We build welding cells for fabrication shops and sell them from a catalogue. Customers now want the floor around large fixtures free, so we need a six-axis arc welding robot that hangs over the work from a floor stand of its own.

1. Volume is 200 a year. It is a middle-priced product: cost matters, but not ahead of uptime.
2. Payload is 6 kg, centred up to 200 mm ahead of the tool face and 100 mm off its axis. Reach to the wrist centre is 1.53 m.
3. Axes 1 to 6 turn at 170, 145, 200, 450, 450 and 700°/s. Axis 1 covers ±170° with the welding gear connected.
4. A fixture table up to 2.2 m across stands centred under the arm and is loaded from three sides. Seams lie up to 1.1 m from axis 1 and 0.6 to 0.9 m above the floor.
5. The stand rests on a concrete floor, stays under 2.6 m high, and is rated for 4,000 N at the robot's mounting face.
6. Stand and robot together stay under 1,300 kg, for a small forklift.
7. Repeatability is ±0.1 mm.
8. The tool face follows ISO 9409-1-50-4-M6. The torch is water-cooled, 500 A, with a 40 mm shank. Its wire feeder rides on the arm.
9. The torch's supply is a 36 mm bundle with a 22 mm weld cable in it. It arrives from the table's fourth side and must never sag onto the work.
10. Supply is 380 V three-phase, 4.6 kW. The arm must hold its position when power fails.
11. It works indoors in two shifts, among spatter and grinding dust. Whatever needs regular service must be reachable with the arm in place.
12. We are steel fabricators and machinists. Our deburring drum takes pieces up to 300 mm; anything larger is dressed by hand, and that labour is scarce.

# The design

## What the table asks of the layout

The robot hangs over the table's centre; what stays open is how its stand comes down to the floor.

| Layout | At the brief's limits | Result |
|---|---|---|
| Portal over the table | Reaches, but its second leg blocks a loading side | Rejected |
| Cantilever column | One foot, three open sides | Chosen |

The mounting face is 2,205 mm up and the shoulder 470 mm below it. With the wire upright at 0.6 m, the wrist centre is about 0.47 m above the tip, so 0.66 m below the shoulder. The arm then reaches 0.17 + √(1.36² − 0.66²) = 1.36 m from axis 1, which leaves room for the bent torch neck at a 1.1 m seam.

## A boom that deepens toward its post

A constant 200 x 180 x 10 box, 1,635 mm free, would sag 0.8 mm under 4,000 N (FL³/3EI). The arm's swings would show as a fraction of that, against ±0.1 mm. I therefore slope the underside from 179 mm depth at the mouth to 976 mm at the post. Halfway it is 577 mm deep, and the two 10 mm sides alone are nine times as stiff as that box.

The post stands on a 740 x 12 mm pedestal, joined by twelve M16 bolts on an 850 mm circle. The rated load gives 7,760 N m there, or 4M/nD = 3 kN a bolt.

At the floor, 4,000 N acts 1.495 m ahead of the foot's front edge. Three of the six clamps stand behind. They hold the foot about 0.83 m from that edge, and take 2.4 kN each. Each M20 anchor sits between foot and packer, so it sees about 5 kN.

## Six joints, sized from the far end

Moving masses are estimates: link 25 kg, elbow with feeder 26, forearm 13, wrist 3, payload 6. Stretched level, they load axis 2 with about 520 N m. Axis 1 carries no gravity torque. It turns about 75 kg m², so 490 N m reaches full speed in about 0.45 s, motor inertia aside.

| Axis | Gravity torque, N m | Rated, N m | Motor torque x ratio | Motor speed needed / allowed, rpm |
|---|---|---|---|---|
| 1 | – | 490 | 6 x 103 = 618 | 2,920 / 3,000 |
| 2 | 520 | 745 | 7.7 x 121 = 932 | 2,925 / 3,000 |
| 3 | 150 | 245 | 3.2 x 108 = 346 | 3,600 / 4,500 |
| 4 | 19 | 32 | 0.64 x 77 = 49 | 5,780 / 6,000 |
| 5 | 19 | 34 | 0.64 x 80 = 51 | 6,000 / 6,000 |
| 6 | 6 | 16 | 0.64 x 50 = 32 | 5,910 / 6,000 |

Axis 6 includes the turn that axis 5 adds to its train.

Axes 1 to 3 get cycloidal reducers whose own angular contact bearings carry the arm. Axes 4 to 6 get lighter strain wave units. On axis 1 an in-line motor would block the harness, so the motor stands 100 mm aside and drives a hollow reducer through 24 and 76 teeth. Axis 4 is hollow too.

## Keeping cables out of the wrist bend

A motor inside the wrist would save a belt, but its cables would have to cross axis 5. Instead both wrist motors lie across the fork, 140 and 210 mm behind axis 5. That sets their 60 mm frames side by side. One belt drives reducer 5; the other drives a shaft on axis 5 and a pair of mitre gears to reducer 6. The wrist turns between a reducer in one ear and a 6910 bearing in the other.

## Paying out the welding bundle

Wrapped at 215 mm radius, 340° of axis 1 takes 215 x 5.934 = 1,276 mm of bundle. A slack loop would have to store all of that, with nothing to draw it back. I hang the bundle in a weighted loop inside the post. Two falls halve the stroke to 638 mm, and the weight has 730 mm between its stops.

The weight is about 7.7 kg, or 38 N a fall. I estimate 100 N of pull at the arm with friction and acceleration. At 228 mm that is 23 N m on axis 1. The sheaves bend the bundle on 128 mm, 5.8 times the weld cable's diameter.

The robot's own harness has a free loop in the base and runs through axis 1. A conduit then takes it along the link's outside.

## Pieces and how 200 a year makes them

| Family | Material | Process | What it asks of the shape |
|---|---|---|---|
| Column | S235, mostly 10 to 28 mm | Laser or plasma cut, welded | Flat or rolled plates; edges that no hand meets stay undressed |
| Base, turret, link | Ductile iron | Sand cast, milled | 1.2° draft, 3 mm stock on machined faces |
| Elbow, forearm tube, fork, wrist housing, covers | A356 | Sand cast, machined | As above; light, as they hang far out |
| Gears of axes 1 and 4 | 16MnCr5 | Hobbed, case-hardened | Teeth cut thin, for growth in hardening |
| Mitre shaft | 42CrMo4 | Turned | Hard, ground seal land |
| Cartridge, cable sleeve, tool flange | C45 | Turned | Bores and pilots on one axis |
| Motor plates, torch bracket | 6061-T6 | Laser cut and milled; milled | Slots in the wrist motors' plates, to tension the belts |

Sand patterns suit 200 a year; permanent moulds for this many large shapes would not pay. The robot's mounting face is milled only after welding, which would otherwise distort it.

Motors, reducers, belts, mitre gears, bearings, seals, sheaves, feeder, torch and connectors are bought.

## Building it and reaching into it

1. Weld the boom's inner plates and guide rails to the sides while top, underside and back are open, then close it from outside.
2. Build the arm on a bench, from turret and base to the fork.
3. Lift the arm onto two 12 mm dowels and fit four M16 screws.
4. Fit feeder and torch, then pass the weight and its sheave arm through a 360 x 140 mm hatch in the post.

Two covers open the belts. The connector plate brings the encoder batteries out with it. Grease plugs serve the gear cases of axes 1 to 4 and of the mitre gears; reducer 5 has none.

## Check against the brief

Five changes asked for below are not yet in the model that follows: reducer 5's grease inlet and outlet, the guards' contacts on the safety relay with its reset outside them, the arm's safety-rated limits, and the controller's limits on total power and on the moment at reducer 4. All five hold up its release.

| Need | Verdict |
|---|---|
| Payload 6 kg at the given offset | Met at rest on rated torque; wrist bearings and fast moves to be tested |
| Reach 1.53 m | Met: 170 + 650 + √(700² + 115²) = 1,529 mm |
| Speeds | Met on motor speed; axis 5 has no margin |
| Axis 1 ±170° with the bundle | Met on the take-up's stroke, with the arm drawn in where it points at the column; cable life to be tested |
| Table 2.2 m across | Met: the nearest floor clamp is 1,316 mm from axis 1 |
| Seams to 1.1 m | Met on reach at the rim; to be tested toward the column, where the boom slopes down to 1.69 m and its safety limit takes further room, and close under axis 1, where the arm folds up |
| Column height | Met: 2,362 mm |
| 4,000 N rating | Bolt and anchor loads as above; to be proof-loaded |
| Mass | Met by estimate: 1,057 kg at first, and about 1,150 with the column's plates worked out as drawn |
| ±0.1 mm | To be tested: axis 1's two gears are each cut 0.08 mm thin, and if hardening closed none of that, they alone would give 0.16/76/32.54 x 1,529 = 0.1 mm of lost motion; the growth must be measured on hardened gears, and the cut set by it, before release |
| Tool face, torch shank, feeder | Met: 63 mm face with a 31.5 mm pilot and four M6 on a 50 mm circle; 40 mm bore in the torch bracket; feeder on the elbow |
| Bundle clear of the table | To be tested through the arm's whole motion |
| 380 V, 4.6 kW | To be tested: the motors' ratings add up to 5.4 kW, so they can't all run at full power together; the controller must hold the robot's total draw to 4.6 kW, brakes and wire feeder included, which may slow combined moves |
| Hold on power failure | A spring-applied brake on every motor; to be tested under load |
| Dust, two shifts, service | Belts, batteries and the grease plugs can be reached; missed for reducer 5, which has no plug: it must get a grease inlet and outlet in the back of its case, which lies open once the belt cover is off, and its maker has yet to be asked for them; sealing and life to be tested |
| Large pieces dressed by hand | Kept to edges that a hand meets, but still a real share of the labour |
| Cost | Not costed: pieces, bought units and hand labour have still to be priced at 200 a year |

I accept these trade-offs:

- Buffers stop axes 1 and 3 at both ends and axis 2 at one. The controller alone guards the rest, and keeps arm and boom apart. People load the table within the arm's reach, so the cell's guards must open the same safety relay as the stop buttons: it cuts the drives and sets the brakes, and must allow a reset only from outside the guards. The arm must be at rest before anyone gets there, so the guards' distance follows from its stopping time, which is still to be measured. Missed so far are safety-rated position limits that do the same for axis 2's open end and the boom. A relay can't judge a position, so their sensing and a safety controller have to be worked out, and with them the stopping distance, which will cost some range.
- The feeder shortens the bare arm's range on axis 3, and the torch bracket that on axis 5.
- Reducer 4's bearing may carry 258 N m and bears about 114 at rest. So far the controller only keeps forearm and payload under 1,000°/s², for 136 more. It must work out the moment that gravity and the acceleration of all axes together put on the bearing, and keep that under 250, which slows hard starts with the arm stretched.

design.py (build123d, millimetres) builds the pieces and their assembly, and ends with product, the parts list, where each made piece names the folder of its shop programs. Its other words: bodies: what moves as one, the first standing still; joins: how the copies of a body hold; joints: a tree, each at 0 in the pose drawn; stops: copies that meet at the end of a range; couples: gears, screws, belts and cables; cables: drawn only; order: each copy with the way it comes from, and how far; show: about six seconds of the product at work; stands: false if it is held, hung or bolted down; mounted: what a wall, door or bench holds; carries: the load of its use; yearly: how many are made in a year; spec: the ratings, loads, sizes and flows of such a product; drives: what moves each axis; tools: tool points with their payload. Part 1 of 5:

FILE: design.py
"""Six-axis arc welding robot, 6 kg, 1.53 m reach, hung under the boom of a floor column."""

import math
from functools import cache
from types import SimpleNamespace as Sizes

from build123d import *


# ---------------------------------------------------------------- kinds of feature
WAYS = {"+X": (1, 0, 0), "-X": (-1, 0, 0), "+Y": (0, 1, 0), "-Y": (0, -1, 0), "+Z": (0, 0, 1), "-Z": (0, 0, -1)}
PITCH = {3: 0.5, 4: 0.7, 5: 0.8, 6: 1, 8: 1.25, 10: 1.5, 16: 2, 20: 2.5}  # ISO 261, coarse
CLEAR = {3: 3.4, 4: 4.5, 5: 5.5, 6: 6.6, 8: 9, 10: 11, 16: 18, 20: 22}  # ISO 273, medium
HEAD = {3: 5.5, 4: 7, 5: 8.5, 6: 10, 8: 13, 10: 16, 16: 24}  # ISO 4762
DRILL_POINT = 140
STOCK = 3  # on cast faces that are machined
DRAFT = 1.2
PLAY = 0.04  # comes off every pilot
SLOT_PLAY = 0.02  # across a dowel in its slot
GRIP = 0.02  # comes off the seat of a pressed outer ring: N7; half as much goes on the journal of a pressed inner ring: k5
UP = (Align.CENTER, Align.CENTER, Align.MIN)
DOWN = (Align.CENTER, Align.CENTER, Align.MAX)


def facing(way, at=(0, 0, 0)):
    """The plane through a point that looks that way."""
    return Plane(at, (0, 1, 0) if way[1] == "X" else (1, 0, 0), WAYS[way])


def polar(radius, angle):
    return radius * math.cos(math.radians(angle)), radius * math.sin(math.radians(angle))


def ring(d, count, start=0):
    """The points of a bolt circle."""
    return [polar(d / 2, start + 360 * k / count) for k in range(count)]


def corners(a, b):
    """The points of a rectangular pattern."""
    return [(a / 2, b / 2), (-a / 2, b / 2), (-a / 2, -b / 2), (a / 2, -b / 2)]


def plain(face, points, d, depth, through=True, sink=None, reamed=False):
    """Drilled or reamed holes; sink is a counterbore's diameter and depth."""
    return Sizes(face=face, points=points, d=d, depth=depth, through=through, sink=sink, reamed=reamed, pitch=None, point=DRILL_POINT)


def tapped(face, points, d, depth, through=False, pitch=None, sink=None, beyond=None, point=DRILL_POINT):
    """Tapped holes; beyond is how far a blind one is drilled past its thread."""
    pitch = pitch or PITCH[d]
    return Sizes(face=face, points=points, d=d, depth=depth, through=through, sink=sink, reamed=False, pitch=pitch, beyond=beyond or 3 * pitch, point=point)


def slot(face, at, dowel, depth):
    """A dowel's slot through a piece, a millimetre longer than wide along the face's x: it holds across, and takes up the scatter of the distance."""
    return Sizes(face=face, points=[at], d=dowel + SLOT_PLAY, long=dowel + 1, depth=depth)


def port(face, depth):
    """A grease way, made with a twist drill and tapped at its mouth for a flush plug DIN 906 M10x1."""
    return tapped(face, [(0, 0)], 10, 11, pitch=1, beyond=depth - 11, point=118)


def mark(way, *at):
    """A zero mark. Each joint has one on either side; a gauge with two pins enters both only where the axis is mastered."""
    return plain(facing(way, at), [(0, 0)], 4, 4, through=False, reamed=True)


def seat(face, *steps, lead=0.5):
    """A stepped bore, (diameter, depth) from the mouth inward, with a lead-in chamfer."""
    return Sizes(face=face, steps=steps, lead=lead)


# ---------------------------------------------------------------- axes
MOUNT_Z = 2205  # mounting face above the floor
SHOULDER_OUT, SHOULDER_UP = 170, 470
LINK_LENGTH = 650
ELBOW_OFFSET = 115
FOREARM_LENGTH = 700
FLANGE_OUT = 94
POSE = (-90, -19, 36, 6, -82, -18)  # from the upright zero pose
RANGES = ((-170, 170), (-85, 150), (-160, 80), (-190, 190), (-140, 140), (-360, 360))

BASE = Pos(0, 0, MOUNT_Z) * Rot(0, 180, 0)
TURRET = BASE * Rot(0, 0, POSE[0])
LINK = TURRET * Pos(SHOULDER_OUT, 0, SHOULDER_UP) * Rot(0, POSE[1], 0)
ELBOW = LINK * Pos(0, 0, LINK_LENGTH) * Rot(0, POSE[2], 0)
FOREARM = ELBOW * Pos(0, 0, ELBOW_OFFSET) * Rot(POSE[3], 0, 0)
WRIST = FOREARM * Pos(FOREARM_LENGTH, 0, 0) * Rot(0, POSE[4], 0)
TOOL = WRIST * Rot(POSE[5], 0, 0)

# ---------------------------------------------------------------- bought drives
# AC servos with brake, absolute encoder and shaft seal; keys to DIN 6885 as (width, height, length, depth in the shaft, depth in the hub)
SERVO_110 = Sizes(name="AC servo motor 110 frame, 1.8 kW, 6 N m, 3000 rpm at most, 380 V 6 A, with thermal protector, 24 V brake and 17-bit absolute encoder", flange=110, flange_t=12, pcd=130, screw=8,
                  pilot=95, pilot_h=5, collar=10, shaft=19, shaft_l=55, key=(6, 6, 32, 3.5, 2.8), body=102, length=190, cap=66, cap_l=44, octagon=False, knob=None, plug=26, plug_h=52, power_at=150, aims=(0, -45), end_screw=6, grams=7600)
SERVO_130 = Sizes(name="AC servo motor 130 frame, 2 kW, 7.7 N m, 3000 rpm at most, 380 V 7.5 A, with thermal protector, 24 V brake and 17-bit absolute encoder", flange=130, flange_t=13, pcd=145, screw=8,
                  pilot=110, pilot_h=5, collar=6, shaft=22, shaft_l=57, key=(6, 6, 32, 3.5, 2.8), body=120, length=192, cap=76, cap_l=42, octagon=False, knob=(28, 14), plug=26, plug_h=52, power_at=122, aims=(130, 50), end_screw=6, grams=10600)
SERVO_80 = Sizes(name="AC servo motor 80 frame, 1 kW, 3.2 N m, 4500 rpm at most, 380 V 3.5 A, with thermal protector, 24 V brake and 17-bit absolute encoder", flange=80, flange_t=8, pcd=90, screw=5,
                 pilot=70, pilot_h=3, collar=4, shaft=19, shaft_l=35, key=(6, 6, 20, 3.5, 2.8), body=74, length=138, cap=62, cap_l=30, octagon=True, knob=None, plug=14, plug_h=10, power_at=122, aims=(0, 60), end_screw=6, grams=3700)
SERVO_60 = Sizes(name="AC servo motor 60 frame, 200 W, 0.64 N m, 6000 rpm at most, 380 V 1.1 A, with thermal protector, 24 V brake and 17-bit absolute encoder", flange=60, flange_t=7, pcd=70, screw=5,
                 pilot=50, pilot_h=3, collar=4, shaft=14, shaft_l=30, key=(5, 5, 16, 3, 2.3), body=59, length=88, cap=44, cap_l=27, octagon=False, knob=None, plug=14, plug_h=10, power_at=None, aims=(90, -90), end_screw=5, grams=1350)
# Reducers: the flange stands on z = 0 with the input below it; the output face is at "out"
REDUCER_1 = Sizes(name="cycloidal reducer, hollow 50C, 32.54 to 1, 490 N m, with angular contact main bearings", ratio=32.54, od=222, flange_t=20, pcd=204, count=8, screw=8, sunk=9,
                  body=182, depth=9, top=54, out=59, output=150, out_pcd=120, out_count=9, out_screw=10, out_thread=18, input=76, grams=(6200, 7500, 900))
REDUCER_2 = Sizes(name="cycloidal reducer 80N, 121 to 1, 784 N m, with angular contact main bearings", ratio=121, od=190, flange_t=20, pcd=175, count=16, screw=8, sunk=0,
                  body=160, depth=32, top=38, out=42, output=130, out_pcd=92, out_count=12, out_screw=10, out_thread=18, input=24, grams=(3900, 5400, 650))
REDUCER_3 = Sizes(name="cycloidal reducer 25N, 108 to 1, 245 N m, with angular contact main bearings", ratio=108, od=133, flange_t=15, pcd=123, count=16, screw=5, sunk=0,
                  body=113, depth=25, top=32, out=36, output=94, out_pcd=68, out_count=9, out_screw=8, out_thread=14, input=30, grams=(1600, 2200, 200))
REDUCER_4 = Sizes(name="strain wave reducer, hollow unit 25, 50 to 1, 39 N m, with crossed roller bearing", ratio=50, od=115, flange_t=9, pcd=102, count=12, screw=4, sunk=0,
                  body=90, depth=27.5, top=17, out=21, output=76, out_pcd=57, out_count=12, out_screw=4, out_thread=8, input=42, grams=(740, 1080, 230))
REDUCER_5 = Sizes(name="strain wave reducer, shaft unit 20, 80 to 1, 34 N m, with crossed roller bearing", ratio=80, od=95, flange_t=8, pcd=84, count=12, screw=3, sunk=0,
                  body=74, depth=20, top=16, out=20, output=62, out_pcd=46, out_count=8, out_screw=4, out_thread=8, input=18, grams=(450, 750, 100))
REDUCER_6 = Sizes(name="strain wave reducer, shaft unit 17, 50 to 1, 16 N m, with crossed roller bearing", ratio=50, od=80, flange_t=7, pcd=72, count=12, screw=3, sunk=0,
                  body=64, depth=18, top=16, out=20, output=52, out_pcd=23, out_count=8, out_screw=4, out_thread=7, input=14, grams=(315, 435, 70))
# Reducer 4's bearing may carry 258 N m: forearm and payload weigh on it with 114, and the controller keeps them under 1000 degrees a second squared, 136 more
UNIT_GAP = 0.45  # between the turning parts of a bought unit
SMALL_KEY = (3, 3, 10, 1.8, 1.4)  # DIN 6885, on 10 mm shafts
PULLEY_KEY = (5, 5, 12, 3, 2.3)  # DIN 6885, on 14 mm shafts
BELT = Sizes(pitch=5, width=9, back=1.168, land=0.572, tooth=((0.58, 1.942), (1.069, 1.608), (1.436, 0.969), (1.8, 0)))  # HTD 5M
PULLEY = Sizes(teeth=24, od=37.05, groove=2.16, mouth=3.25, floor=3.05, face=10.5, flange=42, flange_t=1, hub=27, hub_l=6, bore=14)
MITRE = Sizes(module=1.5, teeth=20, face=8, back=28, hub=24, bore=10, backlash=0.15)
# Hard stops: polyurethane sleeves, on a hardened pin for axis 1 and on posts of the castings for axes 2 and 3
BUFFER = Sizes(wall=4, long=28)
STOP_PIN = Sizes(d=20, long=60, boss=44)
STOP_POST = Sizes(d=32, faced=68)
GLAND = Sizes(cord=1.5, deep=1.15, wide=2)  # for the O-rings of the gear cases of axes 4 and 6

# ---------------------------------------------------------------- column
PLATE, HEAVY_PLATE, GUSSET_T = 10, 25, 12
PEDESTAL_X, PEDESTAL_D, PEDESTAL_WALL, PEDESTAL_TOP = 1940, 740, 12, 945
FOOT_RING_D, RING_BORE = 890, 640
PEDESTAL_FLANGE_D = 930
DRUM_D, SKIRT_T, SKIRT_H = 980, 6, 98
SEAM_GAP = 1
EDGE_BREAK = 0.3  # off the cut edges that a hand meets; the column's plates are too large to tumble, and are dressed by hand
FOOT_GUSSET = Sizes(count=12, start=8, wide=68, top=10, high=293)
COLUMN_BOLTS = ring(850, 12, 15)
FLANGE_HOLES = plain(facing("+Z", (0, 0, HEAVY_PLATE)), COLUMN_BOLTS, CLEAR[16], HEAVY_PLATE)
DISC_HOLES = tapped(facing("+Z", (0, 0, HEAVY_PLATE)), COLUMN_BOLTS, 16, HEAVY_PLATE, through=True)
DISC_WAY = 160
COLUMN_EARTH = tapped(FLANGE_HOLES.face, [(360, 0)], 6, 10)  # masked from the paint
BOOM_W, BOOM_TOP, TIP_X = 200, 2362, -172
MOUTH_X, MOUTH_Z = 216, 2183  # where the boom's sloping underside begins
POST_FRONT, POST_KNEE = 1635, 1386
POST_BACK = 2 * PEDESTAL_X - POST_FRONT
BOX_FRONT, BOX_TOP = 1462, 1349
SLOPE = math.degrees(math.atan2(MOUTH_Z - POST_KNEE, POST_FRONT - MOUTH_X))
UNDER_FROM, UNDER_TO = 205, 1585  # the underside plate, along the slope
UNDER_HOLES, UNDER_HOLE_D, UNDER_HOLE_Y = (380, 905, 1163), 46, -55
HAND_HOLE = Sizes(x=2080, z=2194, wide=130, high=90)
DIAPHRAGMS = (700, 1170, POST_FRONT)
CABLE_WAY, CABLE_WAY_DROP = 130, 230  # in the diaphragms and the back plate, below the boom's top
POST_GUSSET = Sizes(high=450, foot=290, top=22)
TIP_GUSSET = Sizes(x=(-112, 150), foot=70, top=8, notch=(26, 14))  # the rear pair bridges two of the robot's bolts
MOUNT = Sizes(front=TIP_X, back=MOUTH_X, wide=350, t=28, stock=2)  # the stock comes off after welding
MOUNT_TOP = MOUNT_Z + MOUNT.t
FLOOR_CLAMP = Sizes(inner=405, long=220, wide=70, bolt=515, packer=45)
CLAMP_ANGLES = [FOOT_GUSSET.start - 15 + angle for angle in (180, 270, 90, 0, 30, -30)]  # three stand behind, where the boom lifts the foot
ANCHOR_HOLE = plain(FLANGE_HOLES.face, [(FLOOR_CLAMP.bolt - FLOOR_CLAMP.inner, 0)], CLEAR[20], HEAVY_PLATE)
ANCHOR_UP = 85  # of an M20 anchor above the floor

# ---------------------------------------------------------------- take-up
# The welding bundle hangs in a weighted loop inside the post, which pays out what axis 1 winds on, and draws it in again
WELD_BUNDLE_D = 36
WRAP_R = 215  # of the bundle round the turret, at the most
SHEAVE = Sizes(d=270, root=220, wide=50, groove=40, rim=200, web=14, boss=60, gap=10)  # the gap is to the post's front wall
SHEAVE_HUB, WEIGHT_SPACER = (10.5, 24, 60), (10.5, 16, 60)
LOOP_R = (SHEAVE.root + WELD_BUNDLE_D) / 2
SHEAVE_X = POST_FRONT + PLATE + SHEAVE.gap + SHEAVE.d / 2
WEIGHT_X = SHEAVE_X + 2 * LOOP_R
WEIGHT = Sizes(z=1310, wide=240, t=6, top=74, bolts=158, edge=27)  # z is its axle's height as drawn
WEIGHT_FALL = WEIGHT.z - WEIGHT.bolts - WEIGHT.edge - PEDESTAL_TOP
GUIDE_RAIL = Sizes(long=900, wide=35)  # the weight is lowered onto the two from above
SHOE = Sizes(size=(30, 100), high=30, floor=16, groove=10.6, screws=70, grip=10, spigot=(10.5, 4))
SHOE_HOLES = plain(facing("+Z", (0, 0, SHOE.floor)), ring(SHOE.screws, 2, 90), CLEAR[5], SHOE.floor, sink=(10, SHOE.floor - SHOE.grip))
WEIGHT_HOLES = tapped(facing("+Z", (0, -WEIGHT.bolts / 2, WEIGHT.t)), SHOE_HOLES.points, 5, WEIGHT.t, through=True)
HATCH = Sizes(z=1845, size=(360, 140), cover=(430, 160), screws=(396, 90))  # the whole take-up goes in and out through it
HATCH_FACE = facing("+Z", (BOOM_TOP - PLATE - HATCH.z, 0, PLATE))
HATCH_HOLES = tapped(HATCH_FACE, corners(*HATCH.screws), 6, PLATE, through=True)
HATCH_DOWELS = plain(HATCH_FACE, ring(HATCH.screws[0], 2), CLEAR[5], PLATE)
HATCH_COVER_HOLES = plain(facing("+Z", (0, 0, PLATE)), HATCH_HOLES.points, CLEAR[6], PLATE)
HATCH_COVER_DOWELS = plain(HATCH_COVER_HOLES.face, HATCH_DOWELS.points, 5, PLATE, reamed=True)
TAKE_UP_ARM = Sizes(long=POST_BACK - SHEAVE_X, half=30, root=(-70, 5), stop=320, knee=(140, 200), clamp=180)  # from its sheave's axle
LOOP_CLAMP_HOLE = tapped(facing("+Z", (0, 0, PLATE)), [(3 * LOOP_R, -11)], 6, PLATE, through=True)
SUPPLY_CLAMP_HOLE = tapped(LOOP_CLAMP_HOLE.face, [(0, TAKE_UP_ARM.clamp)], 6, PLATE, through=True)  # this clamp holds the robot's two cables off the sheave, and the bundle in its groove
HOOP = Sizes(d=8, r=26, x=36, foot=30, angle=35, leg=48)  # it keeps the bundle in the middle of the boom's mouth

# ---------------------------------------------------------------- base
FOOT, FOOT_T, FOOT_R, BOLT_SQUARE = 342, 25, 21, 300
SPOT_FACE = (32, 2)
DOWELS = [(154, 120), (154, -120)]
CONE_R, CONE_TOP_R, CONE_TOP, NECK_R, NECK_TOP, BASE_WALL = 141, 108, 184, 104, 240, 10
BASE_RIBS, RIB_OUT, RIB_TOP = (0, 30, 60, 90, 120, -30, -60, -90, -120), 166, 108
BOX = Sizes(back=-220, half=82, top=180, window=(128, 120), middle=92, room=154)
DECK_LOW, DECK = 185, 205
STOP_1 = (-146, 0, 208)
ZERO_PAD = Sizes(wide=22, out=113, low=156, high=186)
SLEEVE = Sizes(d=50, bore=44, flange=80, flange_t=5, top=324, pcd=66)
BASE_BOLTS = plain(facing("+Z", (0, 0, FOOT_T)), corners(BOLT_SQUARE, BOLT_SQUARE), CLEAR[16], FOOT_T, sink=SPOT_FACE)
BASE_DOWELS = plain(facing("-Z"), DOWELS, 12, FOOT_T, reamed=True)
DECK_SPOT = seat(facing("-Z", (0, 0, DECK_LOW - STOCK)), (142, STOCK), lead=0)
DECK_SEAT = seat(facing("+Z", (0, 0, DECK + STOCK)), (REDUCER_1.output, STOCK), (SLEEVE.d, DECK - DECK_LOW + STOCK))
DECK_HOLES = plain(facing("-Z", (0, 0, DECK_LOW)), ring(REDUCER_1.out_pcd, REDUCER_1.out_count), CLEAR[10], DECK - DECK_LOW)
SLEEVE_HOLES = tapped(DECK_HOLES.face, ring(SLEEVE.pcd, 4, 45), 5, 10)
BOX_HOLES = tapped(facing("-X", (BOX.back, 0, BOX.middle)), corners(146, 140) + [(73, 0), (-73, 0)], 5, 10)
BASE_EARTH = tapped(DECK_HOLES.face, [(-49, 0)], 6, 10)  # masked from the paint
STOP_1_HOLE = plain(facing("+Z", STOP_1), [(0, 0)], STOP_PIN.d, STOP_PIN.long - BUFFER.long, through=False, reamed=True)
STOP_1_SCREW = tapped(facing("-X", (STOP_1[0] - STOP_PIN.boss / 2, 0, STOP_1[2] - 12)), [(0, 0)], 6, (STOP_PIN.boss - STOP_PIN.d) / 2 + 1, through=True)  # it locks the pin, a transition fit
BASE_CLAMP_HOLE = tapped(facing("-Z", (-115, 0, BOX.middle + BOX.room / 2)), [(0, 0)], 6, 10)
OUTLET_1_ANGLE, OUTLET_1_R = 100, 34  # grease leaves reducer 1 round the sleeve, and the deck between two screws
OUTLET_1 = port(Plane((*polar(NECK_R + 1, OUTLET_1_ANGLE), (DECK_LOW + DECK) / 2), (0, 0, 1), polar(1, OUTLET_1_ANGLE)), NECK_R - OUTLET_1_R + 3)
OUTLET_1_RISER = plain(facing("+Z", (0, 0, DECK)), [polar(OUTLET_1_R, OUTLET_1_ANGLE)], 6, 8, through=False)
BASE_MARK = mark("-Y", 0, -ZERO_PAD.out, ZERO_PAD.high - 7)  # axis 1 is mastered at -90 degrees, the others at 0
RATING_PLATE = Sizes(size=(72, 38), t=0.5, x=-181, z=144)
MOUNT_BOLTS = tapped(facing("-Z"), BASE_BOLTS.points, 16, MOUNT.t, through=True)
MOUNT_DOWELS = plain(facing("-Z"), [(-x, y) for x, y in DOWELS], 12, MOUNT.t, reamed=True)
PANEL = Sizes(size=(160, 164), t=4, socket_y=42, window=(36, 82), socket_screws=(32, 103))
BOARD = Sizes(size=(44, 108), t=1.6, holes=corners(34, 98), lift=10)
CELL = Sizes(x=9.5, pins=52, pegs=((-6, 23.25), (6, -23.25)), peg=2.64)  # two holders for AA cells
SOCKET_SCREWS = [(side * PANEL.socket_y + x, y) for side in (1, -1) for x, y in corners(*PANEL.socket_screws)]
PANEL_HOLES = [tapped(facing("+Z", (0, 0, PANEL.t)), points, d, PANEL.t, through=True) for points, d in ((SOCKET_SCREWS, 4), (BOARD.holes, 3))]

# ---------------------------------------------------------------- turret
TURRET_R, TURRET_LOW, TURRET_SHOULDER, TURRET_TOP = 118, 239, 300, 320
SEAT_1 = DECK + REDUCER_1.out
GEARS_1 = Sizes(module=2, pinion=24, wheel=76, low=284, face=16, backlash=0.08)  # off each gear, as hobbed: the teeth grow in hardening
GEAR_CASE_D, GEAR_CASE_TOP = 166, 306
INPUT_1 = Sizes(d=REDUCER_1.input, bore=54, pcd=65, count=8, screw=4, thread=10, top=GEARS_1.low + 3)
PINION_1 = Sizes(low=GEARS_1.low - 2, face=19, neck=42, hub=60, hub_l=13, sink=(29, 6.5))
MOTOR_1_ANGLE, MOTOR_1_Z = 165, 344
MOTOR_1_AT = (*polar(GEARS_1.module * (GEARS_1.pinion + GEARS_1.wheel) / 2, MOTOR_1_ANGLE), MOTOR_1_Z)
BARREL_R, SEAT_2, MOTOR_2_Y = 98, -20, 101
BARREL_END = 78  # inside
BARREL_PAD = SHOULDER_UP + BARREL_R + 2
WEB = [(50, 296), (112, 296), (180, 326, 20), (215, 390), (170, 460), (78, 460), (50, 400, 30)]  # from the disc to the barrel
WEB_SIDES, WEB_WINDOW = (60, 16), (108, 352, 52)
ZERO_LUG = Sizes(low=212, high=260, inner=113.5, outer=126, half=26, nose=148, nose_half=8, flare=11)
RIM_LEDGE = Sizes(size=(52, 14), z=250, out=130)
MOTOR_2_RIBS = Sizes(sides=(0, 90, -90), apart=76, rows=((56, 87, 10), (100, 66, 6)))  # rows: along axis 2, out from it, thickness
STOP_2 = (166, -94, 310)
GUIDE_EAR = Sizes(x=60, z=512, y=68, size=(76, 66), faced=(44, 130))
SLEEVE_BOSS_TOP = 326
CASE_1_ROOM = seat(facing("-Z", (0, 0, TURRET_LOW)), (REDUCER_1.od + 2, SEAT_1 - TURRET_LOW), lead=0)
CASE_1_SEAT = seat(facing("-Z", (0, 0, SEAT_1)), (REDUCER_1.body, REDUCER_1.depth + 1), lead=1)
CASE_1_HOLES = tapped(CASE_1_SEAT.face, ring(REDUCER_1.pcd, REDUCER_1.count, 22.5 - MOTOR_1_ANGLE), 8, 17)
SLEEVE_SEAL = seat(facing("-Z", (0, 0, GEAR_CASE_TOP)), (72, 8.5), (54, SLEEVE_BOSS_TOP - GEAR_CASE_TOP + 2 * STOCK), lead=1)
MOTOR_1_SEAT = seat(facing("+Z", MOTOR_1_AT), (SERVO_110.pilot, 6), (80, 19), (62, 67))
MOTOR_1_HOLES = tapped(MOTOR_1_SEAT.face, ring(SERVO_110.pcd, 4, 45), 8, 16)
CASE_2_SEAT = seat(facing("-Y", (SHOULDER_OUT, SEAT_2, SHOULDER_UP)), (REDUCER_2.body, REDUCER_2.depth + 2), lead=1)
CASE_2_HOLES = tapped(CASE_2_SEAT.face, ring(REDUCER_2.pcd, REDUCER_2.count, 11.25), 8, 18)
MOTOR_2_SEAT = seat(facing("+Y", (SHOULDER_OUT, MOTOR_2_Y, SHOULDER_UP)), (SERVO_130.pilot, 6), (62, 15), (50, 26))
MOTOR_2_HOLES = tapped(MOTOR_2_SEAT.face, ring(SERVO_130.pcd, 4, 45), 8, 16)
POST_2 = facing("-Y", STOP_2)
GUIDE_HOLES = tapped(facing("+Y", (GUIDE_EAR.x, GUIDE_EAR.y, GUIDE_EAR.z)), [(0, 16), (0, -16)], 8, 15)
TURRET_PAD = facing("+Z", (0, -64, SLEEVE_BOSS_TOP))
TURRET_SPOTS = (36, 20)  # under the conduit's holder and the grease plug
TURRET_CLIP_HOLE = tapped(TURRET_PAD, [(12, -4)], 6, 10)
PAD_TOP, CLAMP_Y = SLEEVE_BOSS_TOP + 5, 68  # the clamp of motors 1 and 2 sits on the cast slope
TURRET_CLAMP_HOLE = tapped(Plane((8, CLAMP_Y, PAD_TOP - CLAMP_Y * math.tan(math.radians(DRAFT))), (1, 0, 0), (0, *polar(1, 90 - DRAFT))), [(0, 0)], 6, 10)
GREASE_1 = tapped(TURRET_PAD, [(-20, 0)], 10, SLEEVE_BOSS_TOP - GEAR_CASE_TOP, through=True, pitch=1)
GREASE_2 = tapped(facing("+Z", (SHOULDER_OUT, 26, BARREL_PAD)), [(0, 0)], 10, 28, through=True, pitch=1)
TURRET_MARKS = [mark("+X", ZERO_LUG.nose, 0, ZERO_LUG.low + 13), mark("-X", SHOULDER_OUT - BARREL_R, SEAT_2 + 6, SHOULDER_UP)]
# The welding bundle is tied to the web's front, and clamped behind motor 1's flange
WEB_SLOPE = math.degrees(math.atan2(WEB[3][1] - WEB[2][1], WEB[3][0] - WEB[2][0]))
WEB_TIE_HOLE = tapped(Plane(Pos(WEB[2][0], 0, WEB[2][1]) * Rot(0, 180 - WEB_SLOPE, 0) * Rot(-DRAFT, 0, 0)), [(-16, 44)], 6, 12)
BOSS_1_HALF = SERVO_110.flange / 2 + 2
TURRET_BUNDLE_HOLE = tapped(Plane((MOTOR_1_AT[0] - BOSS_1_HALF - 1, 0, MOTOR_1_Z - 14), (0, 0, 1), polar(1, 180 - DRAFT)), [(0, 26)], 6, 10)

# ---------------------------------------------------------------- link
# rows: along the link, half width, inner side, outer side, corner radius
LINK_ROWS = [(20, 82, -66, -102, 12), (62, 78, -68, -122, 12), (110, 66, -84, -148, 12), (160, 54, -102, -159, 12), (240, 45, -112, -164, 11), (350, 42, -114, -165, 11),
             (460, 45, -113, -164, 11), (540, 54, -107, -158, 11), (595, 61, -102, -143, 11), (640, 60, -101, -125, 9)]
LINK_ROOM = [(40, 26, -84, -104, 6), (75, 36, -84, -109, 6), (115, 52, -94, -139, 6), (160, 47, -109, -152, 6), (240, 38, -119, -157, 6), (350, 35, -121, -158, 6),
             (460, 38, -120, -157, 6), (540, 42, -115, -149, 6), (590, 28, -115, -129, 5), (625, 20, -117, -127, 4)]
SEAT_3 = -62
HUB_2 = Sizes(z=0, r=95, pad=72, inner=SEAT_2 - REDUCER_2.out + 3, web=-78, outer=-116, pocket=114, cap=132, cap_pcd=123, reducer=REDUCER_2)
HUB_3 = Sizes(z=LINK_LENGTH, r=73, pad=54, inner=SEAT_3 - REDUCER_3.out + 3, web=-112, outer=-134, pocket=88, cap=106, cap_pcd=97, reducer=REDUCER_3)
HUB_CAP_T = 3
for hub in (HUB_2, HUB_3):
    hub.seat = seat(facing("+Y", (0, hub.inner, hub.z)), (hub.reducer.output, 3))
    hub.cap_seat = seat(facing("-Y", (0, hub.outer - 20, hub.z)), (hub.cap + 4, 20), (hub.pocket - 3, 20 + hub.web - hub.outer), lead=0)
    hub.holes = plain(facing("-Y", (0, hub.web, hub.z)), ring(hub.reducer.out_pcd, hub.reducer.out_count), CLEAR[hub.reducer.out_screw], hub.inner - 3 - hub.web)
    hub.drain = tapped(hub.holes.face, [(0, 0)], 10, hub.holes.depth, through=True, pitch=1)
    hub.cap_holes = tapped(facing("-Y", (0, hub.outer, hub.z)), ring(hub.cap_pcd, 4, 45), 4, 9)
    hub.mark = mark("-X", -hub.r, hub.inner - 14, hub.z)
STOP_LUG = Sizes(low=544, high=574, end=-68, root=-116, back=48)  # the elbow's buffer meets it with the forearm laid back
FOLD_LUG = Sizes(low=573, high=613, front=122)  # and this one with the forearm folded
CASE_3_ROOM = 144  # milled through that lug, round reducer 3
LUG_HOLE = tapped(facing("+Y", (-STOP_LUG.back / 2, STOP_LUG.end, (STOP_LUG.low + STOP_LUG.high) / 2)), [(0, 0)], 6, 10)
CLIP_HOLES = tapped(facing("-Y", (30, -170, 0)), [(0, 125), (0, 440)], 6, 10)
LINK_BUNDLE_HOLES = tapped(facing("-Y", (-76, CLIP_HOLES.face.origin.Y, 0)), CLIP_HOLES.points, 6, 10)
CONDUIT_D, CLIP_H = 30, 32

# ---------------------------------------------------------------- elbow
HOOD_R, HOOD_WALL, HOOD_LIP, HOOD_FLAT, MOTOR_3_Y = 72, 8, 72, 58, -8
ELBOW_HALF, ELBOW_FRONT, ELBOW_BACK, ELBOW_TOP, SEAT_4 = 60, 55, -55, 235, 60
ELBOW_ROOM = Sizes(low=82, high=223, half=50, r=20, ledge=6)
GEAR_WALL = Sizes(face=12, boss=48, way=60)  # it parts the gear case of axis 4 from the motor room; the pinion passes its way
ROOM_Z = (ELBOW_ROOM.low + ELBOW_ROOM.high) / 2
GEARS_4 = Sizes(module=1.5, pinion=37, wheel=57, low=15, face=14, backlash=0.07)  # off each gear, as hobbed
MOTOR_4_Z = ELBOW_OFFSET + GEARS_4.module * (GEARS_4.pinion + GEARS_4.wheel) / 2
INPUT_4 = Sizes(d=REDUCER_4.input, bore=29, pcd=35.5, count=6, screw=3, thread=8, end=SEAT_4 - 33.5)
PINION_4 = Sizes(hub=26, long=26.5)
PLATE_4_T, PLATE_4_SIZE = 8, (96, 70)
HOOD_WAY = Sizes(at=(-22, 13), d=26)  # for motor 3's cables
TOP_BOSS = Sizes(size=(18, 30), out=66)
POST_3 = facing("-Y", (37, SEAT_3, 105))
ELBOW_FACED, FRONT_FACED, BACK_FACED = (140, 190), facing("+X", (SEAT_4, 0, 145)), facing("-X", (ELBOW_BACK, 0, 160))
CASE_3_SEAT = seat(facing("-Y", (0, SEAT_3, 0)), (REDUCER_3.body, REDUCER_3.depth + 2))
CASE_3_HOLES = tapped(CASE_3_SEAT.face, ring(REDUCER_3.pcd, REDUCER_3.count, 11.25), 5, 12)
MOTOR_3_SPOT = seat(facing("+Y", (0, MOTOR_3_Y + STOCK, 0)), (110, STOCK), lead=0)
MOTOR_3_SEAT = seat(facing("+Y", (0, MOTOR_3_Y, 0)), (SERVO_80.pilot, 4), (47, 12), (36, 27))
MOTOR_3_HOLES = tapped(MOTOR_3_SEAT.face, ring(SERVO_80.pcd, 4, 45), 5, 14)
CASE_4_SEAT = seat(facing("+X", (SEAT_4, 0, ELBOW_OFFSET)), (REDUCER_4.body, REDUCER_4.depth + 2))
CASE_4_HOLES = tapped(CASE_4_SEAT.face, ring(REDUCER_4.pcd, REDUCER_4.count, 15), 4, 9)
GREASE_4 = tapped(facing("+X", (SEAT_4, 0, MOTOR_4_Z + 10)), [(0, 0)], 10, 17, through=True, pitch=1)
LEDGE = facing("-X", (ELBOW_ROOM.ledge, 0, MOTOR_4_Z))
LEDGE_HOLES = tapped(LEDGE, corners(80, 40), 5, 11)
LEDGE_DOWELS = plain(LEDGE, [(42, 0), (-42, 0)], 5, 9, through=False, reamed=True)
BACK_HOLES = tapped(facing("-X", (ELBOW_BACK, 0, ROOM_Z)), corners(102, 140), 4, 9)
TOP_HOLES = tapped(facing("+Z", (0, 0, ELBOW_TOP)), [(30, 38), (-30, 38), (-30, -38), (30, -38)], 6, 12)
PINION_WAY = seat(LEDGE, (GEAR_WALL.way + 5, GLAND.deep), (GEAR_WALL.way, GEAR_WALL.face - ELBOW_ROOM.ledge), lead=0)
LINER_SEAL = seat(facing("+X", (GEAR_WALL.face, 0, ELBOW_OFFSET)), (37, 7), (29, GEAR_WALL.face))
INLET_3 = port(facing("-X", (-HOOD_R - 0.6, MOTOR_3_Y - 19.5, 0)), 57)  # between reducer 3 and its motor's seal
OUTLET_4 = port(facing("-Y", (GEARS_4.low + GEARS_4.face / 2, -ELBOW_HALF, 78)), 39)
ELBOW_MARKS = [mark("-X", -HOOD_R - 0.2, -45, 0), mark("+Y", 30, ELBOW_HALF, ELBOW_OFFSET)]
CONDUIT_HOLE = tapped(facing("-Y", (-25, SEAT_3, 154)), [(0, 0)], 32, 12, through=True, pitch=1.5)
SOCKET_HOLES = tapped(facing("+Y", (-30, -SEAT_3, 143)), [(0, 0), (0, -36), (0, 36)], 16, 13, through=True, pitch=1.5)
BACK_COVER = Sizes(size=(114, 158), flange_t=6, wall=4, deep=72)

# ---------------------------------------------------------------- forearm
ADAPTER = Sizes(d=128, back=SEAT_4 + 2, face=92, spigot=68, spigot_h=3, pcd=115)
ADAPTER_SEAT = SEAT_4 + REDUCER_4.out
LINER = Sizes(d=27, bore=23, flange=44, flange_t=3, pcd=37, back=-3)
TUBE = Sizes(r=38, wall=6, flange_t=10, front=346, front_d=106, front_pcd=92, spigot=72, spigot_h=4, rib=51, rib_t=9)
ADAPTER_FACE = facing("+X", (ADAPTER.face + ADAPTER.spigot_h, 0, 0))
ADAPTER_HOLES = plain(ADAPTER_FACE, ring(REDUCER_4.out_pcd, REDUCER_4.out_count), CLEAR[4], ADAPTER.face + ADAPTER.spigot_h - ADAPTER_SEAT, sink=(8, 7.5))
LINER_HOLES = tapped(ADAPTER_FACE, ring(LINER.pcd, 3, 15), 3, 7)
TUBE_HOLES = tapped(facing("+X", (ADAPTER.face, 0, 0)), ring(ADAPTER.pcd, 8, 22.5), 5, 12)
TUBE_SEAT = seat(facing("-X", (ADAPTER.face, 0, 0)), (ADAPTER.spigot, ADAPTER.spigot_h + 1))
TUBE_BACK_HOLES = plain(TUBE_SEAT.face, TUBE_HOLES.points, CLEAR[5], TUBE.flange_t)
TUBE_FRONT_HOLES = plain(facing("+X", (TUBE.front, 0, 0)), ring(TUBE.front_pcd, 8, 22.5), CLEAR[5], TUBE.flange_t)
LINER_GLAND = seat(ADAPTER_FACE, (LINER.d + 2 * GLAND.wide, GLAND.deep), lead=0)
ADAPTER_MARK = mark("+Y", ADAPTER.face - 10, ADAPTER.d / 2, 0)
ADAPTER_DOWEL = plain(TUBE_HOLES.face, [(-ADAPTER.pcd / 2, 0)], 5, 8, through=False, reamed=True)  # a dowel clocks each end of the tube
TUBE_SLOT = slot(TUBE_SEAT.face, ADAPTER_DOWEL.points[0], ADAPTER_DOWEL.d, TUBE.flange_t)  # it points at the spigot, which alone centres the tube
TUBE_DOWEL = plain(TUBE_FRONT_HOLES.face, [(-TUBE.front_pcd / 2, 0)], 5, TUBE.flange_t, reamed=True)
# rows: along the forearm, half width, half height, corner radius
FORK_ROWS = [(354, 47, 46, 41), (370, 60, 46.5, 33), (386, 73, 47.5, 25), (402, 80, 49, 18), (490, 80, 62, 3)]
FORK_ROOM = [(362, 24, 24, 20), (382, 48, 38, 26), (410, 58, 42, 16), (450, 58, 48, 10), (492, 58, 54, 10), (594, 58, 54, 10)]
EAR_R, EAR_IN, FORK_SIDE, FORK_FLOOR, CROTCH = 62, 45, 77, 68, 602
FORK_WINDOW = (456, 592, 33)
COVER = Sizes(r=60, tip=408, tip_half=24, knee=497, rim=9.5, high=27, wall=4, face_tip=452, face_in=14, seat=6, notch=8)
GASKET_T, GASKET_SQUEEZED = 1, 0.8
COVER_NOTCHES = [(755, 0, 0), (413, 0, 180)] + [(x, side * z, side * way) for x, z, way in ((700, 55, 90), (600, 55, 90), (510, 55, 90), (445, 33.5, 113)) for side in (1, -1)]  # screws, and the way out
COVER_SCREWS = [notch[:2] for notch in COVER_NOTCHES]
BELT_5_TEETH, BELT_6_TEETH = 80, 108
MOTOR_5_X, MOTOR_6_X = [FOREARM_LENGTH - (teeth - PULLEY.teeth) * BELT.pitch / 2 for teeth in (BELT_5_TEETH, BELT_6_TEETH)]
MOTOR_PLATE = Sizes(t=5, outline=[(-33, -27, 4), (2, -45, 4), (33, -45, 4), (33, 45, 4), (2, 45, 4), (-33, 27, 4)], screws=[(x, y) for x in (9, 24) for y in (39, -39)], slot=4)
PULLEY_Y = 80.5
SEAT_5 = 52
FORK_WAY = 40  # for the grommet that grips the cables of motors 5 and 6
FORK_SEAT = seat(facing("-X", (TUBE.front, 0, 0)), (TUBE.spigot, TUBE.spigot_h + 1), (FORK_WAY, FORK_ROOM[0][0] - TUBE.front + 1))
FORK_HOLES = tapped(FORK_SEAT.face, TUBE_FRONT_HOLES.points, 5, 12)
FORK_DOWEL = plain(FORK_SEAT.face, TUBE_DOWEL.points, 5, 8, through=False, reamed=True)
FORK_MARK = mark("-Z", FOREARM_LENGTH, -EAR_IN - 10, 1 - EAR_R)
CASE_5_ROOM = seat(facing("+Y", (FOREARM_LENGTH, FORK_FLOOR, 0)), (REDUCER_5.od + 2, FORK_FLOOR - SEAT_5), lead=0)
CASE_5_SEAT = seat(facing("+Y", (FOREARM_LENGTH, SEAT_5, 0)), (REDUCER_5.body, SEAT_5 - EAR_IN))
CASE_5_HOLES = tapped(CASE_5_SEAT.face, ring(REDUCER_5.pcd, REDUCER_5.count, 15), 3, SEAT_5 - EAR_IN, through=True)
SUPPORT_BEARING, SHAFT_BEARING = (50, 72, 12), (15, 28, 7)  # 6910 and 6902
SUPPORT_SEAT = seat(facing("-Y", (FOREARM_LENGTH, -FORK_FLOOR, 0)), (SUPPORT_BEARING[1] - GRIP, FORK_FLOOR - EAR_IN))
COVER_HOLES = {way: tapped(facing(way, (0, side * FORK_SIDE, 0)), COVER_SCREWS, 4, 11) for way, side in (("+Y", 1), ("-Y", -1))}
PLATE_HOLES = {way: tapped(facing(way, (x, side * FORK_FLOOR, 0)), MOTOR_PLATE.screws, 4, 10, through=True) for way, side, x in (("+Y", 1, MOTOR_5_X), ("-Y", -1, MOTOR_6_X))}

# ---------------------------------------------------------------- wrist
WRIST_R, WRIST_SIDE, NOSE_R, SEAT_6 = 45, 43, 41, 58
NOSE_GROOVES = (42, 49)
OUTPUT_5_Y = SEAT_5 + REDUCER_5.flange_t - REDUCER_5.out
WRIST_WEB_Y = 32
CARTRIDGE = Sizes(spigot=55, spigot_h=5, nose=38, nose_y=29, bearing_y=37, flange=70, flange_t=7, pcd=63, journal_y=55, end=73, shoulder=25)
MITRE_SHAFT = Sizes(end=14, collar=17, top=98)
OUTPUT_5_SEAT = seat(facing("+Y", (0, WRIST_SIDE, 0)), (REDUCER_5.output, WRIST_SIDE - OUTPUT_5_Y))
OUTPUT_5_HOLES = plain(facing("+Y", (0, OUTPUT_5_Y, 0)), ring(REDUCER_5.out_pcd, REDUCER_5.out_count, 22.5), CLEAR[4], OUTPUT_5_Y - WRIST_WEB_Y)
CARTRIDGE_SEAT = seat(facing("-Y", (0, -WRIST_SIDE, 0)), (CARTRIDGE.spigot, CARTRIDGE.spigot_h + 2), (CARTRIDGE.spigot - 0.5, WRIST_SIDE + WRIST_WEB_Y))
CARTRIDGE_HOLES = tapped(CARTRIDGE_SEAT.face, ring(CARTRIDGE.pcd, 6, 30), 3, 7)
CASE_6_SEAT = seat(facing("+X", (SEAT_6, 0, 0)), (REDUCER_6.body, REDUCER_6.depth + 2))
CASE_6_HOLES = tapped(CASE_6_SEAT.face, ring(REDUCER_6.pcd, REDUCER_6.count, 15), 3, 7)
WRIST_PORTS = [port(facing(way, at), 20) for way, at in (("-X", (-WRIST_R, 18, 0)), ("+Z", (0, -18, WRIST_R)))]  # grease in and out, for the mitre gears
WRIST_MARKS = [mark("-Z", 0, -25, 0.5 - WRIST_R), mark("-Z", SEAT_6 - 4, 0, -NOSE_R)]
TOOL_FLANGE = Sizes(d=63, back=75, pilot=31.5, pilot_h=9, pcd=50)  # ISO 9409-1-50-4-M6
OUTPUT_6_X = SEAT_6 + REDUCER_6.out
FLANGE_FACE = facing("+X", (FLANGE_OUT, 0, 0))
FLANGE_SCREWS = plain(facing("+X", (FLANGE_OUT - TOOL_FLANGE.pilot_h, 0, 0)), ring(REDUCER_6.out_pcd, REDUCER_6.out_count), CLEAR[4], FLANGE_OUT - TOOL_FLANGE.pilot_h - OUTPUT_6_X)
TOOL_HOLES = tapped(FLANGE_FACE, ring(TOOL_FLANGE.pcd, 4, 45), 6, 10)
TOOL_PIN = plain(FLANGE_FACE, [polar(TOOL_FLANGE.pcd / 2, 90)], 6, 8, through=False, reamed=True)
FLANGE_MARK = mark("-Z", FLANGE_OUT - 10, 0, -TOOL_FLANGE.d / 2)

# ---------------------------------------------------------------- welding gear
INSULATOR = Sizes(t=6, spigot_h=3)
SLEEVE_WASHER = Sizes(d=8, collar=12, collar_t=2)
BRACKET_X = FLANGE_OUT + INSULATOR.t
BRACKET = Sizes(wide=52, foot_t=12, foot=31, clamp_from=163, clamp_to=195, end=-120, slit=2)
TORCH = Sizes(z=-78, shank=40, back=150, neck=20, bend_x=392, bend=22, bend_r=60, nozzle_from=45, nozzle_to=128, tip=138)
BRACKET_OUTLINE = [(BRACKET_X, BRACKET.foot), (BRACKET_X + BRACKET.foot_t, BRACKET.foot), (BRACKET_X + BRACKET.foot_t, -34, 8), (135, -34, 6), (BRACKET.clamp_to, -50, 4), (BRACKET.clamp_to, BRACKET.end, 4),
                   (BRACKET.clamp_from, BRACKET.end, 4), (BRACKET.clamp_from, -55, 9), (125, -52, 9), (BRACKET_X, -40)]
BRACKET_SEAT = seat(facing("-X", (BRACKET_X, 0, 0)), (TOOL_FLANGE.pilot, INSULATOR.spigot_h + 0.5))
BRACKET_HOLES = plain(BRACKET_SEAT.face, TOOL_HOLES.points, SLEEVE_WASHER.d + 0.2, BRACKET.foot_t)
BRACKET_PIN = plain(BRACKET_SEAT.face, TOOL_PIN.points, TOOL_PIN.d, TOOL_PIN.depth, through=False, reamed=True)  # half a turn from the flange's
DOG_SCREW = Sizes(d=6, long=10, dog=4, dog_l=3)  # ISO 4028; its dog enters the torch's shank, and clocks the neck
DOG_HOLE = tapped(facing("-Y", ((BRACKET.clamp_from + BRACKET.clamp_to) / 2, -BRACKET.wide / 2, TORCH.z)), [(0, 0)], DOG_SCREW.d, (BRACKET.wide - TORCH.shank) / 2 + 0.5, through=True)
TORCH_SEAT = seat(facing("+X", (BRACKET.clamp_to, 0, TORCH.z)), (TORCH.shank, BRACKET.clamp_to - TORCH.back))
PINCH = [(171, 108), (187, 108)]
PINCH_CLEAR = plain(facing("+Y", (0, BRACKET.wide / 2, 0)), PINCH, CLEAR[6], BRACKET.wide / 2, sink=(11, 7))
PINCH_HOLES = tapped(facing("-Y", (0, -BRACKET.wide / 2, 0)), [(x, -z) for x, z in PINCH], 6, BRACKET.wide / 2, through=True)
NECK = TOOL * Pos(TORCH.bend_x, 0, TORCH.z) * Rot(0, -TORCH.bend, 0)  # x runs along the nozzle
SENSOR = Sizes(back=-68, front=32, near=17, far=67, wide=42)
SENSOR_CLAMP = Sizes(x=20, long=16, foot_t=5, collar=26, lug=16, top=30, slit=1.5, screws=33, pinch=22)
FEEDER_PLATE = Sizes(t=6, outline=[(-130, -88, 6), (88, -88, 6), (88, -30, 6), (52, 52, 6), (-48, 52, 6), (-130, -20, 6)], bolts=[(-105, -76), (35, -76)], slot=20)
FEEDER_Z = ELBOW_TOP + FEEDER_PLATE.t
FEEDER = Sizes(back=-148, front=12, left=68, right=-48, base=262, plinth=290, top=465, wire=(15, 365))
PROFILE = Sizes(side=25, slot=6, lip=2, core=9, bore=5)
BAR_POST = Sizes(x=70, y=-55, long=185, bolt=171)
BAR = Sizes(long=478, bolt=20, tilt=8)  # it ends 26 mm from the live feeder when that is slid right forward
GUIDE = Sizes(t=4, radius=4, leg=[(42, 482, 6), (80, 482, 6), (80, 545, 20), (54, 600, 6)], back=[(22, 678, 6), (8, 590, 20), (8, 556, 20)], tab_x=62, tab=(618, 678), tab_l=62, hub=(27, 584), outlet=12.5, corner=6, spare=(-16, 14, 5))

# ================================================================ sketches and features
def outline(points, at=Plane.XY):
    """A polygon as a face; a point's third number is the radius of its corner."""
    ends, edges = [], []
    for before, here, after in zip(points[-1:] + points[:-1], points, points[1:] + points[:1]):
        corner = Vector(*here[:2])
        back, on = [(Vector(*p[:2]) - corner).normalized() for p in (before, after)]
        radius, half = here[2] if len(here) > 2 else 0, math.radians(back.get_angle(on)) / 2
        run = radius / math.tan(half)
        ends.append((corner + back * run, corner + (back + on).normalized() * (radius / math.sin(half) - radius) if radius else None, corner + on * run))
    for (start, middle, end), following in zip(ends, ends[1:] + ends[:1]):
        if middle is not None:
            edges.append(Edge.make_three_point_arc(start, middle, end))
        if (following[0] - end).length > 1e-6:
            edges.append(Edge.make_line(end, following[0]))
    face = Face(Wire(edges))
    return at.location * (face if face.normal_at().Z > 0 else -face)


def pad(middle, size, radius, at=Plane.XY):
    """A rectangle with round corners."""
    return outline([(middle[0] + x, middle[1] + y, radius) for x, y in corners(*size)], at)


def disc(middle, d, at=Plane.XY):
    return at.location * Pos(*middle) * Face(Wire.make_circle(d / 2))


def turn(at, points, mode=Mode.ADD):
    """Revolves (radius, height) points about the normal of a plane."""
    revolve(outline(points, Plane(at.origin, at.x_dir, -at.y_dir)), Axis(at.origin, at.z_dir), mode=mode)


@cache
def tangent(angle):
    return math.tan(math.radians(angle))


def drafted(face, ahead, behind=0, edge=0):
    """A cast lump that narrows both ways from its outline on the parting, with rounded edges at its ends."""
    normal = face.normal_at()
    with BuildPart(mode=Mode.PRIVATE) as lump:
        for side, length in ((face, ahead), (-face, behind)):
            if length:
                extrude(side, length, taper=DRAFT)
        if edge:
            fillet([e for f in lump.faces().filter_by(Axis((0, 0, 0), normal)) if abs((f.center() - face.center()).dot(normal)) > edge for e in f.edges()], edge)
    return lump.part


def section(at, u0, u1, v0, v1, radius):
    """A cast section: widest in v on the parting u = 0, drafted toward u0 and u1."""
    a, b = abs(u0) * tangent(DRAFT), abs(u1) * tangent(DRAFT)
    return outline([(0, v0), (u1, v0 + b, radius), (u1, v1 - b, radius), (0, v1), (u0, v1 - a, radius), (u0, v0 + a, radius)], at)


def places(holes, lift=0):
    """Where the holes of a pattern open, lifted along their axis."""
    return [holes.face.location * Pos(x, y, lift) for x, y in holes.points]


def drilled_depth(holes):
    """How far a blind hole's drill goes at its full diameter."""
    return holes.depth + (holes.beyond if holes.pitch else 0.6 * holes.reamed)


def pilot_drill(holes):
    return round(holes.d - (holes.pitch or (0.2 if holes.d <= 13 else 0.5) * holes.reamed), 1)


def hole_shape(holes):
    r, mouth = holes.d / 2, 1 if holes.sink else 0
    points = [(0, mouth)] + ([(holes.sink[0] / 2, mouth), (holes.sink[0] / 2, -holes.sink[1]), (r, -holes.sink[1])] if holes.sink else [(r, 0)])
    if holes.through:
        points += [(r, -holes.depth - 0.2), (0, -holes.depth - 0.2)]
    else:
        small, deep = pilot_drill(holes) / 2 if holes.pitch or holes.d > 13 else r, drilled_depth(holes)
        points += [(r, -holes.depth), (small, -holes.depth)] * (small < r) + [(small, -deep), (0, -deep - small / tangent(holes.point / 2))]
    return Solid.revolve(outline(points, Plane.XZ), 360, Axis.Z)


def drill(*patterns):
    add([place * shape for holes, shape in zip(patterns, map(hole_shape, patterns)) for place in places(holes)], mode=Mode.SUBTRACT)


def mill_slot(s):
    extrude(pad(s.points[0], (s.long, s.d), s.d / 2, s.face), -s.depth - 0.2, mode=Mode.SUBTRACT)


def seat_shape(s):
    first = s.steps[0][0] / 2
    points, top = [(0, 1), (first + s.lead, 1)] + [(first + s.lead, 0)] * bool(s.lead), s.lead
    for d, depth in s.steps:
        points += [(d / 2, -top)] * bool(top) + [(d / 2, -depth)] * (depth > top)
        top = depth
    return s.face.location * Solid.revolve(outline(points + [(0, -top)], Plane.XZ), 360, Axis.Z)


def bore(*seats):
    add([seat_shape(s) for s in seats], mode=Mode.SUBTRACT)


def face_off(face, size, height=STOCK + 3):
    """Takes the stock off a cast face, within a circle or a rectangle."""
    extrude(pad((0, 0), size, 0, face) if isinstance(size, tuple) else disc((0, 0), size, face), height, mode=Mode.SUBTRACT)


def cast_post(face):
    """A stop's post as cast."""
    return drafted(disc((0, 0), STOP_POST.d + 2 * STOCK, face.offset(-10)), 10 + BUFFER.long)


def mill_post(face):
    """Takes the stock off a stop's post, and off the seat round its foot."""
    turn(face, [(STOP_POST.d / 2, 0), (STOP_POST.faced / 2, 0), (STOP_POST.faced / 2, BUFFER.long + 1), (STOP_POST.d / 2, BUFFER.long + 1)], Mode.SUBTRACT)


def keyseat(at, shaft, key):
    """The closed seat in a shaft along at's normal, open toward its x."""
    extrude(pad((0, 0), (key[0], key[2]), key[0] / 2, Plane(at.origin + at.x_dir * (shaft / 2 - key[3]), at.y_dir, at.x_dir)), key[1], mode=Mode.SUBTRACT)


def keyway(at, shaft, key, length):
    """A hub's bore with its keyway toward at's x."""
    extrude(disc((0, 0), shaft, at), length, mode=Mode.SUBTRACT)
    extrude(pad(((shaft / 2 + key[4]) / 2, 0), (shaft / 2 + key[4], key[0]), 0, at), length, mode=Mode.SUBTRACT)


def flank(module, teeth, backlash):
    """(radius, half angle) along one side of a 20 degree involute tooth, from root to tip."""
    pitch = module * teeth / 2
    base, root = pitch * math.cos(math.radians(20)), pitch - 1.25 * module
    involute = lambda r: math.tan(math.acos(min(base / r, 1))) - math.acos(min(base / r, 1))
    radii = [root + 2.25 * module * k / 6 for k in range(7)]
    return [(r, (math.pi * module / 2 - backlash) / (2 * pitch) + involute(pitch) - involute(r)) for r in radii]


def gear(gears, teeth, at):
    """A spur gear's outline, with a tooth on x."""
    side, edges = flank(gears.module, teeth, gears.backlash), []
    point = lambda r, a: Vector(r * math.cos(a), r * math.sin(a))
    for k in range(teeth):
        middle, step = 2 * math.pi * k / teeth, 2 * math.pi / teeth
        rise, fall = [point(r, middle - a) for r, a in side], [point(r, middle + a) for r, a in side[::-1]]
        edges += [Edge.make_spline(rise), Edge.make_three_point_arc(rise[-1], point(side[-1][0], middle), fall[0]), Edge.make_spline(fall),
                  Edge.make_three_point_arc(fall[-1], point(side[0][0], middle + step / 2), point(side[0][0], middle + step - side[0][1]))]
    return at.location * Face(Wire(edges))


def break_edges():
    """Breaks the cut edges on both sides of a flat or rolled plate."""
    chamfer([edge for side in faces().sort_by(SortBy.AREA)[-2:] for edge in side.edges()], EDGE_BREAK)


def plate(points, thickness, holes=(), dressed=False):
    """A flat piece cut from plate; holes are (x, y, diameter)."""
    with BuildPart() as piece:
        extrude(outline(points) if isinstance(points, list) else points, thickness)
        for x, y, d in holes:
            with Locations((x, y)):
                Hole(d / 2)
        if dressed:
            break_edges()
    return piece.part


def oblong(length, width):
    return [(0, -width / 2), (length, -width / 2), (length, width / 2), (0, width / 2)]


# ================================================================ column
INSIDE = BOOM_W - 2 * PLATE
TUBE_H = PEDESTAL_TOP - 3 * HEAVY_PLATE
UNDER_TOP = BOOM_TOP - PLATE


def underside(x):
    """The height of the boom's lower edge."""
    return MOUTH_Z - (x - MOUTH_X) * tangent(SLOPE)


def make_foot_ring():
    return plate(disc((0, 0), FOOT_RING_D), HEAVY_PLATE, [(0, 0, RING_BORE)], dressed=True)


def make_pedestal_tube():
    with BuildPart() as tube:
        Cylinder(PEDESTAL_D / 2, TUBE_H, align=UP)
        Hole(PEDESTAL_D / 2 - PEDESTAL_WALL)
        with Locations((PEDESTAL_D / 2, 0, 0)):  # the root gap of the long seam
            Box(4 * PEDESTAL_WALL, SEAM_GAP, TUBE_H, align=UP, mode=Mode.SUBTRACT)
        break_edges()
    return tube.part


def make_foot_gusset():
    g = FOOT_GUSSET
    return plate([(0, 0), (g.wide, 0), (g.wide, 10), (g.top, g.high), (0, g.high)], GUSSET_T)


def make_pedestal_flange():
    with BuildPart() as flange:
        Cylinder(PEDESTAL_FLANGE_D / 2, HEAVY_PLATE, align=UP)
        Hole(RING_BORE / 2)
        drill(FLANGE_HOLES)
    return flange.part


def make_post_disc():
    with BuildPart() as post_disc:
        Cylinder(DRUM_D / 2, HEAVY_PLATE, align=UP)
        Hole(DISC_WAY / 2)
        drill(DISC_HOLES, COLUMN_EARTH)
        break_edges()
    return post_disc.part


def make_skirt():
    with BuildPart() as skirt:
        Cylinder(DRUM_D / 2, SKIRT_H, align=UP)
        Hole(DRUM_D / 2 - SKIRT_T)
        split(bisect_by=facing("+Y", (0, SEAM_GAP / 2, 0)))
        break_edges()
    return skirt.part


def make_boom_side():
    with BuildPart() as side:
        extrude(outline([(TIP_X, MOUNT_TOP), (MOUTH_X, MOUNT_TOP), (MOUTH_X, MOUTH_Z), (POST_FRONT, POST_KNEE), (POST_FRONT, BOX_TOP),
                         (POST_BACK, BOX_TOP), (POST_BACK, BOOM_TOP), (TIP_X, BOOM_TOP)]), PLATE)
        extrude(pad((HAND_HOLE.x, HAND_HOLE.z), (HAND_HOLE.wide, HAND_HOLE.high), 15), PLATE, mode=Mode.SUBTRACT)
        break_edges()
    return side.part


def make_post_side():
    return plate(oblong(POST_BACK - BOX_FRONT, BOX_TOP - PEDESTAL_TOP), PLATE, dressed=True)


def make_boom_top():
    return plate(oblong(POST_BACK - TIP_X, INSIDE), PLATE, dressed=True)


def make_boom_underside():
    return plate(oblong(UNDER_TO - UNDER_FROM, INSIDE), PLATE, [(s - UNDER_FROM, UNDER_HOLE_Y, UNDER_HOLE_D) for s in UNDER_HOLES], dressed=True)


def make_tip_plate():
    return plate(oblong(UNDER_TOP - MOUNT_TOP, INSIDE), PLATE)


def upright(low):
    """A plate across the boom, from under its top down to a height, with the cable way."""
    return plate(oblong(UNDER_TOP - low, INSIDE), PLATE, [(CABLE_WAY_DROP - PLATE, 0, CABLE_WAY)])


def diaphragm_low(x):
    return math.ceil(underside(x) + PLATE / math.cos(math.radians(SLOPE)))


def make_front_diaphragm():
    return upright(diaphragm_low(DIAPHRAGMS[0]))


def make_middle_diaphragm():
    return upright(diaphragm_low(DIAPHRAGMS[1]))


def make_post_wall():
    with BuildPart() as wall:
        add(upright(PEDESTAL_TOP))
        extrude(pad((0, 0), HATCH.size, 10, HATCH_FACE), -PLATE, mode=Mode.SUBTRACT)
        break_edges()
        drill(HATCH_HOLES, HATCH_DOWELS)
    return wall.part


def make_box_top():
    return plate(oblong(POST_FRONT - BOX_FRONT, INSIDE), PLATE)


def make_box_front():
    return plate(oblong(BOX_TOP - PLATE - PEDESTAL_TOP, INSIDE), PLATE)


def make_post_gusset():
    g = POST_GUSSET
    return plate([(0, 0), (g.foot, 0), (g.foot, 15), (g.top, g.high), (0, g.high)], GUSSET_T, dressed=True)


def make_tip_gusset():
    g, high = TIP_GUSSET, BOOM_TOP - MOUNT_TOP
    return plate([(0, 0), (g.foot, 0), (g.foot, 8), (g.top, high), (0, high)], GUSSET_T)


def make_rear_tip_gusset():
    wide, high = TIP_GUSSET.notch
    with BuildPart() as gusset:
        add(make_tip_gusset())
        extrude(pad(((BOLT_SQUARE - BOOM_W) / 2, 0), (wide, 2 * high), 8), GUSSET_T, mode=Mode.SUBTRACT)
    return gusset.part


def make_mounting_plate():
    with BuildPart() as mount:
        extrude(outline([(MOUNT.front, -MOUNT.wide / 2), (MOUNT.back, -MOUNT.wide / 2), (MOUNT.back, MOUNT.wide / 2), (MOUNT.front, MOUNT.wide / 2)]), MOUNT.t)
        break_edges()
        drill(MOUNT_BOLTS, MOUNT_DOWELS)
    return mount.part


def make_floor_clamp():
    with BuildPart() as clamp:
        extrude(outline(oblong(FLOOR_CLAMP.long, FLOOR_CLAMP.wide)), HEAVY_PLATE)
        drill(ANCHOR_HOLE)
    return clamp.part


def make_clamp_packer():
    return plate(oblong(FLOOR_CLAMP.packer, FLOOR_CLAMP.wide), HEAVY_PLATE)


# ================================================================ take-up
def make_take_up_cover():
    with BuildPart() as cover:
        extrude(pad((0, 0), HATCH.cover, 10), PLATE)
        break_edges()
        drill(HATCH_COVER_HOLES, HATCH_COVER_DOWELS)
    return cover.part


def make_take_up_arm():
    a = TAKE_UP_ARM
    with BuildPart() as arm:
        add(plate([(-a.half, -a.half, 20), (a.half, -a.half, 20), (a.half, a.knee[0], 15), (a.stop, a.root[0], 15), (a.long, a.root[0]), (a.long, a.root[1]),
                   (a.half, a.knee[1], 20), (-a.half, a.knee[1], 15)], PLATE, [(0, 0, CLEAR[10])], dressed=True))
        drill(LOOP_CLAMP_HOLE, SUPPLY_CLAMP_HOLE)
    return arm.part
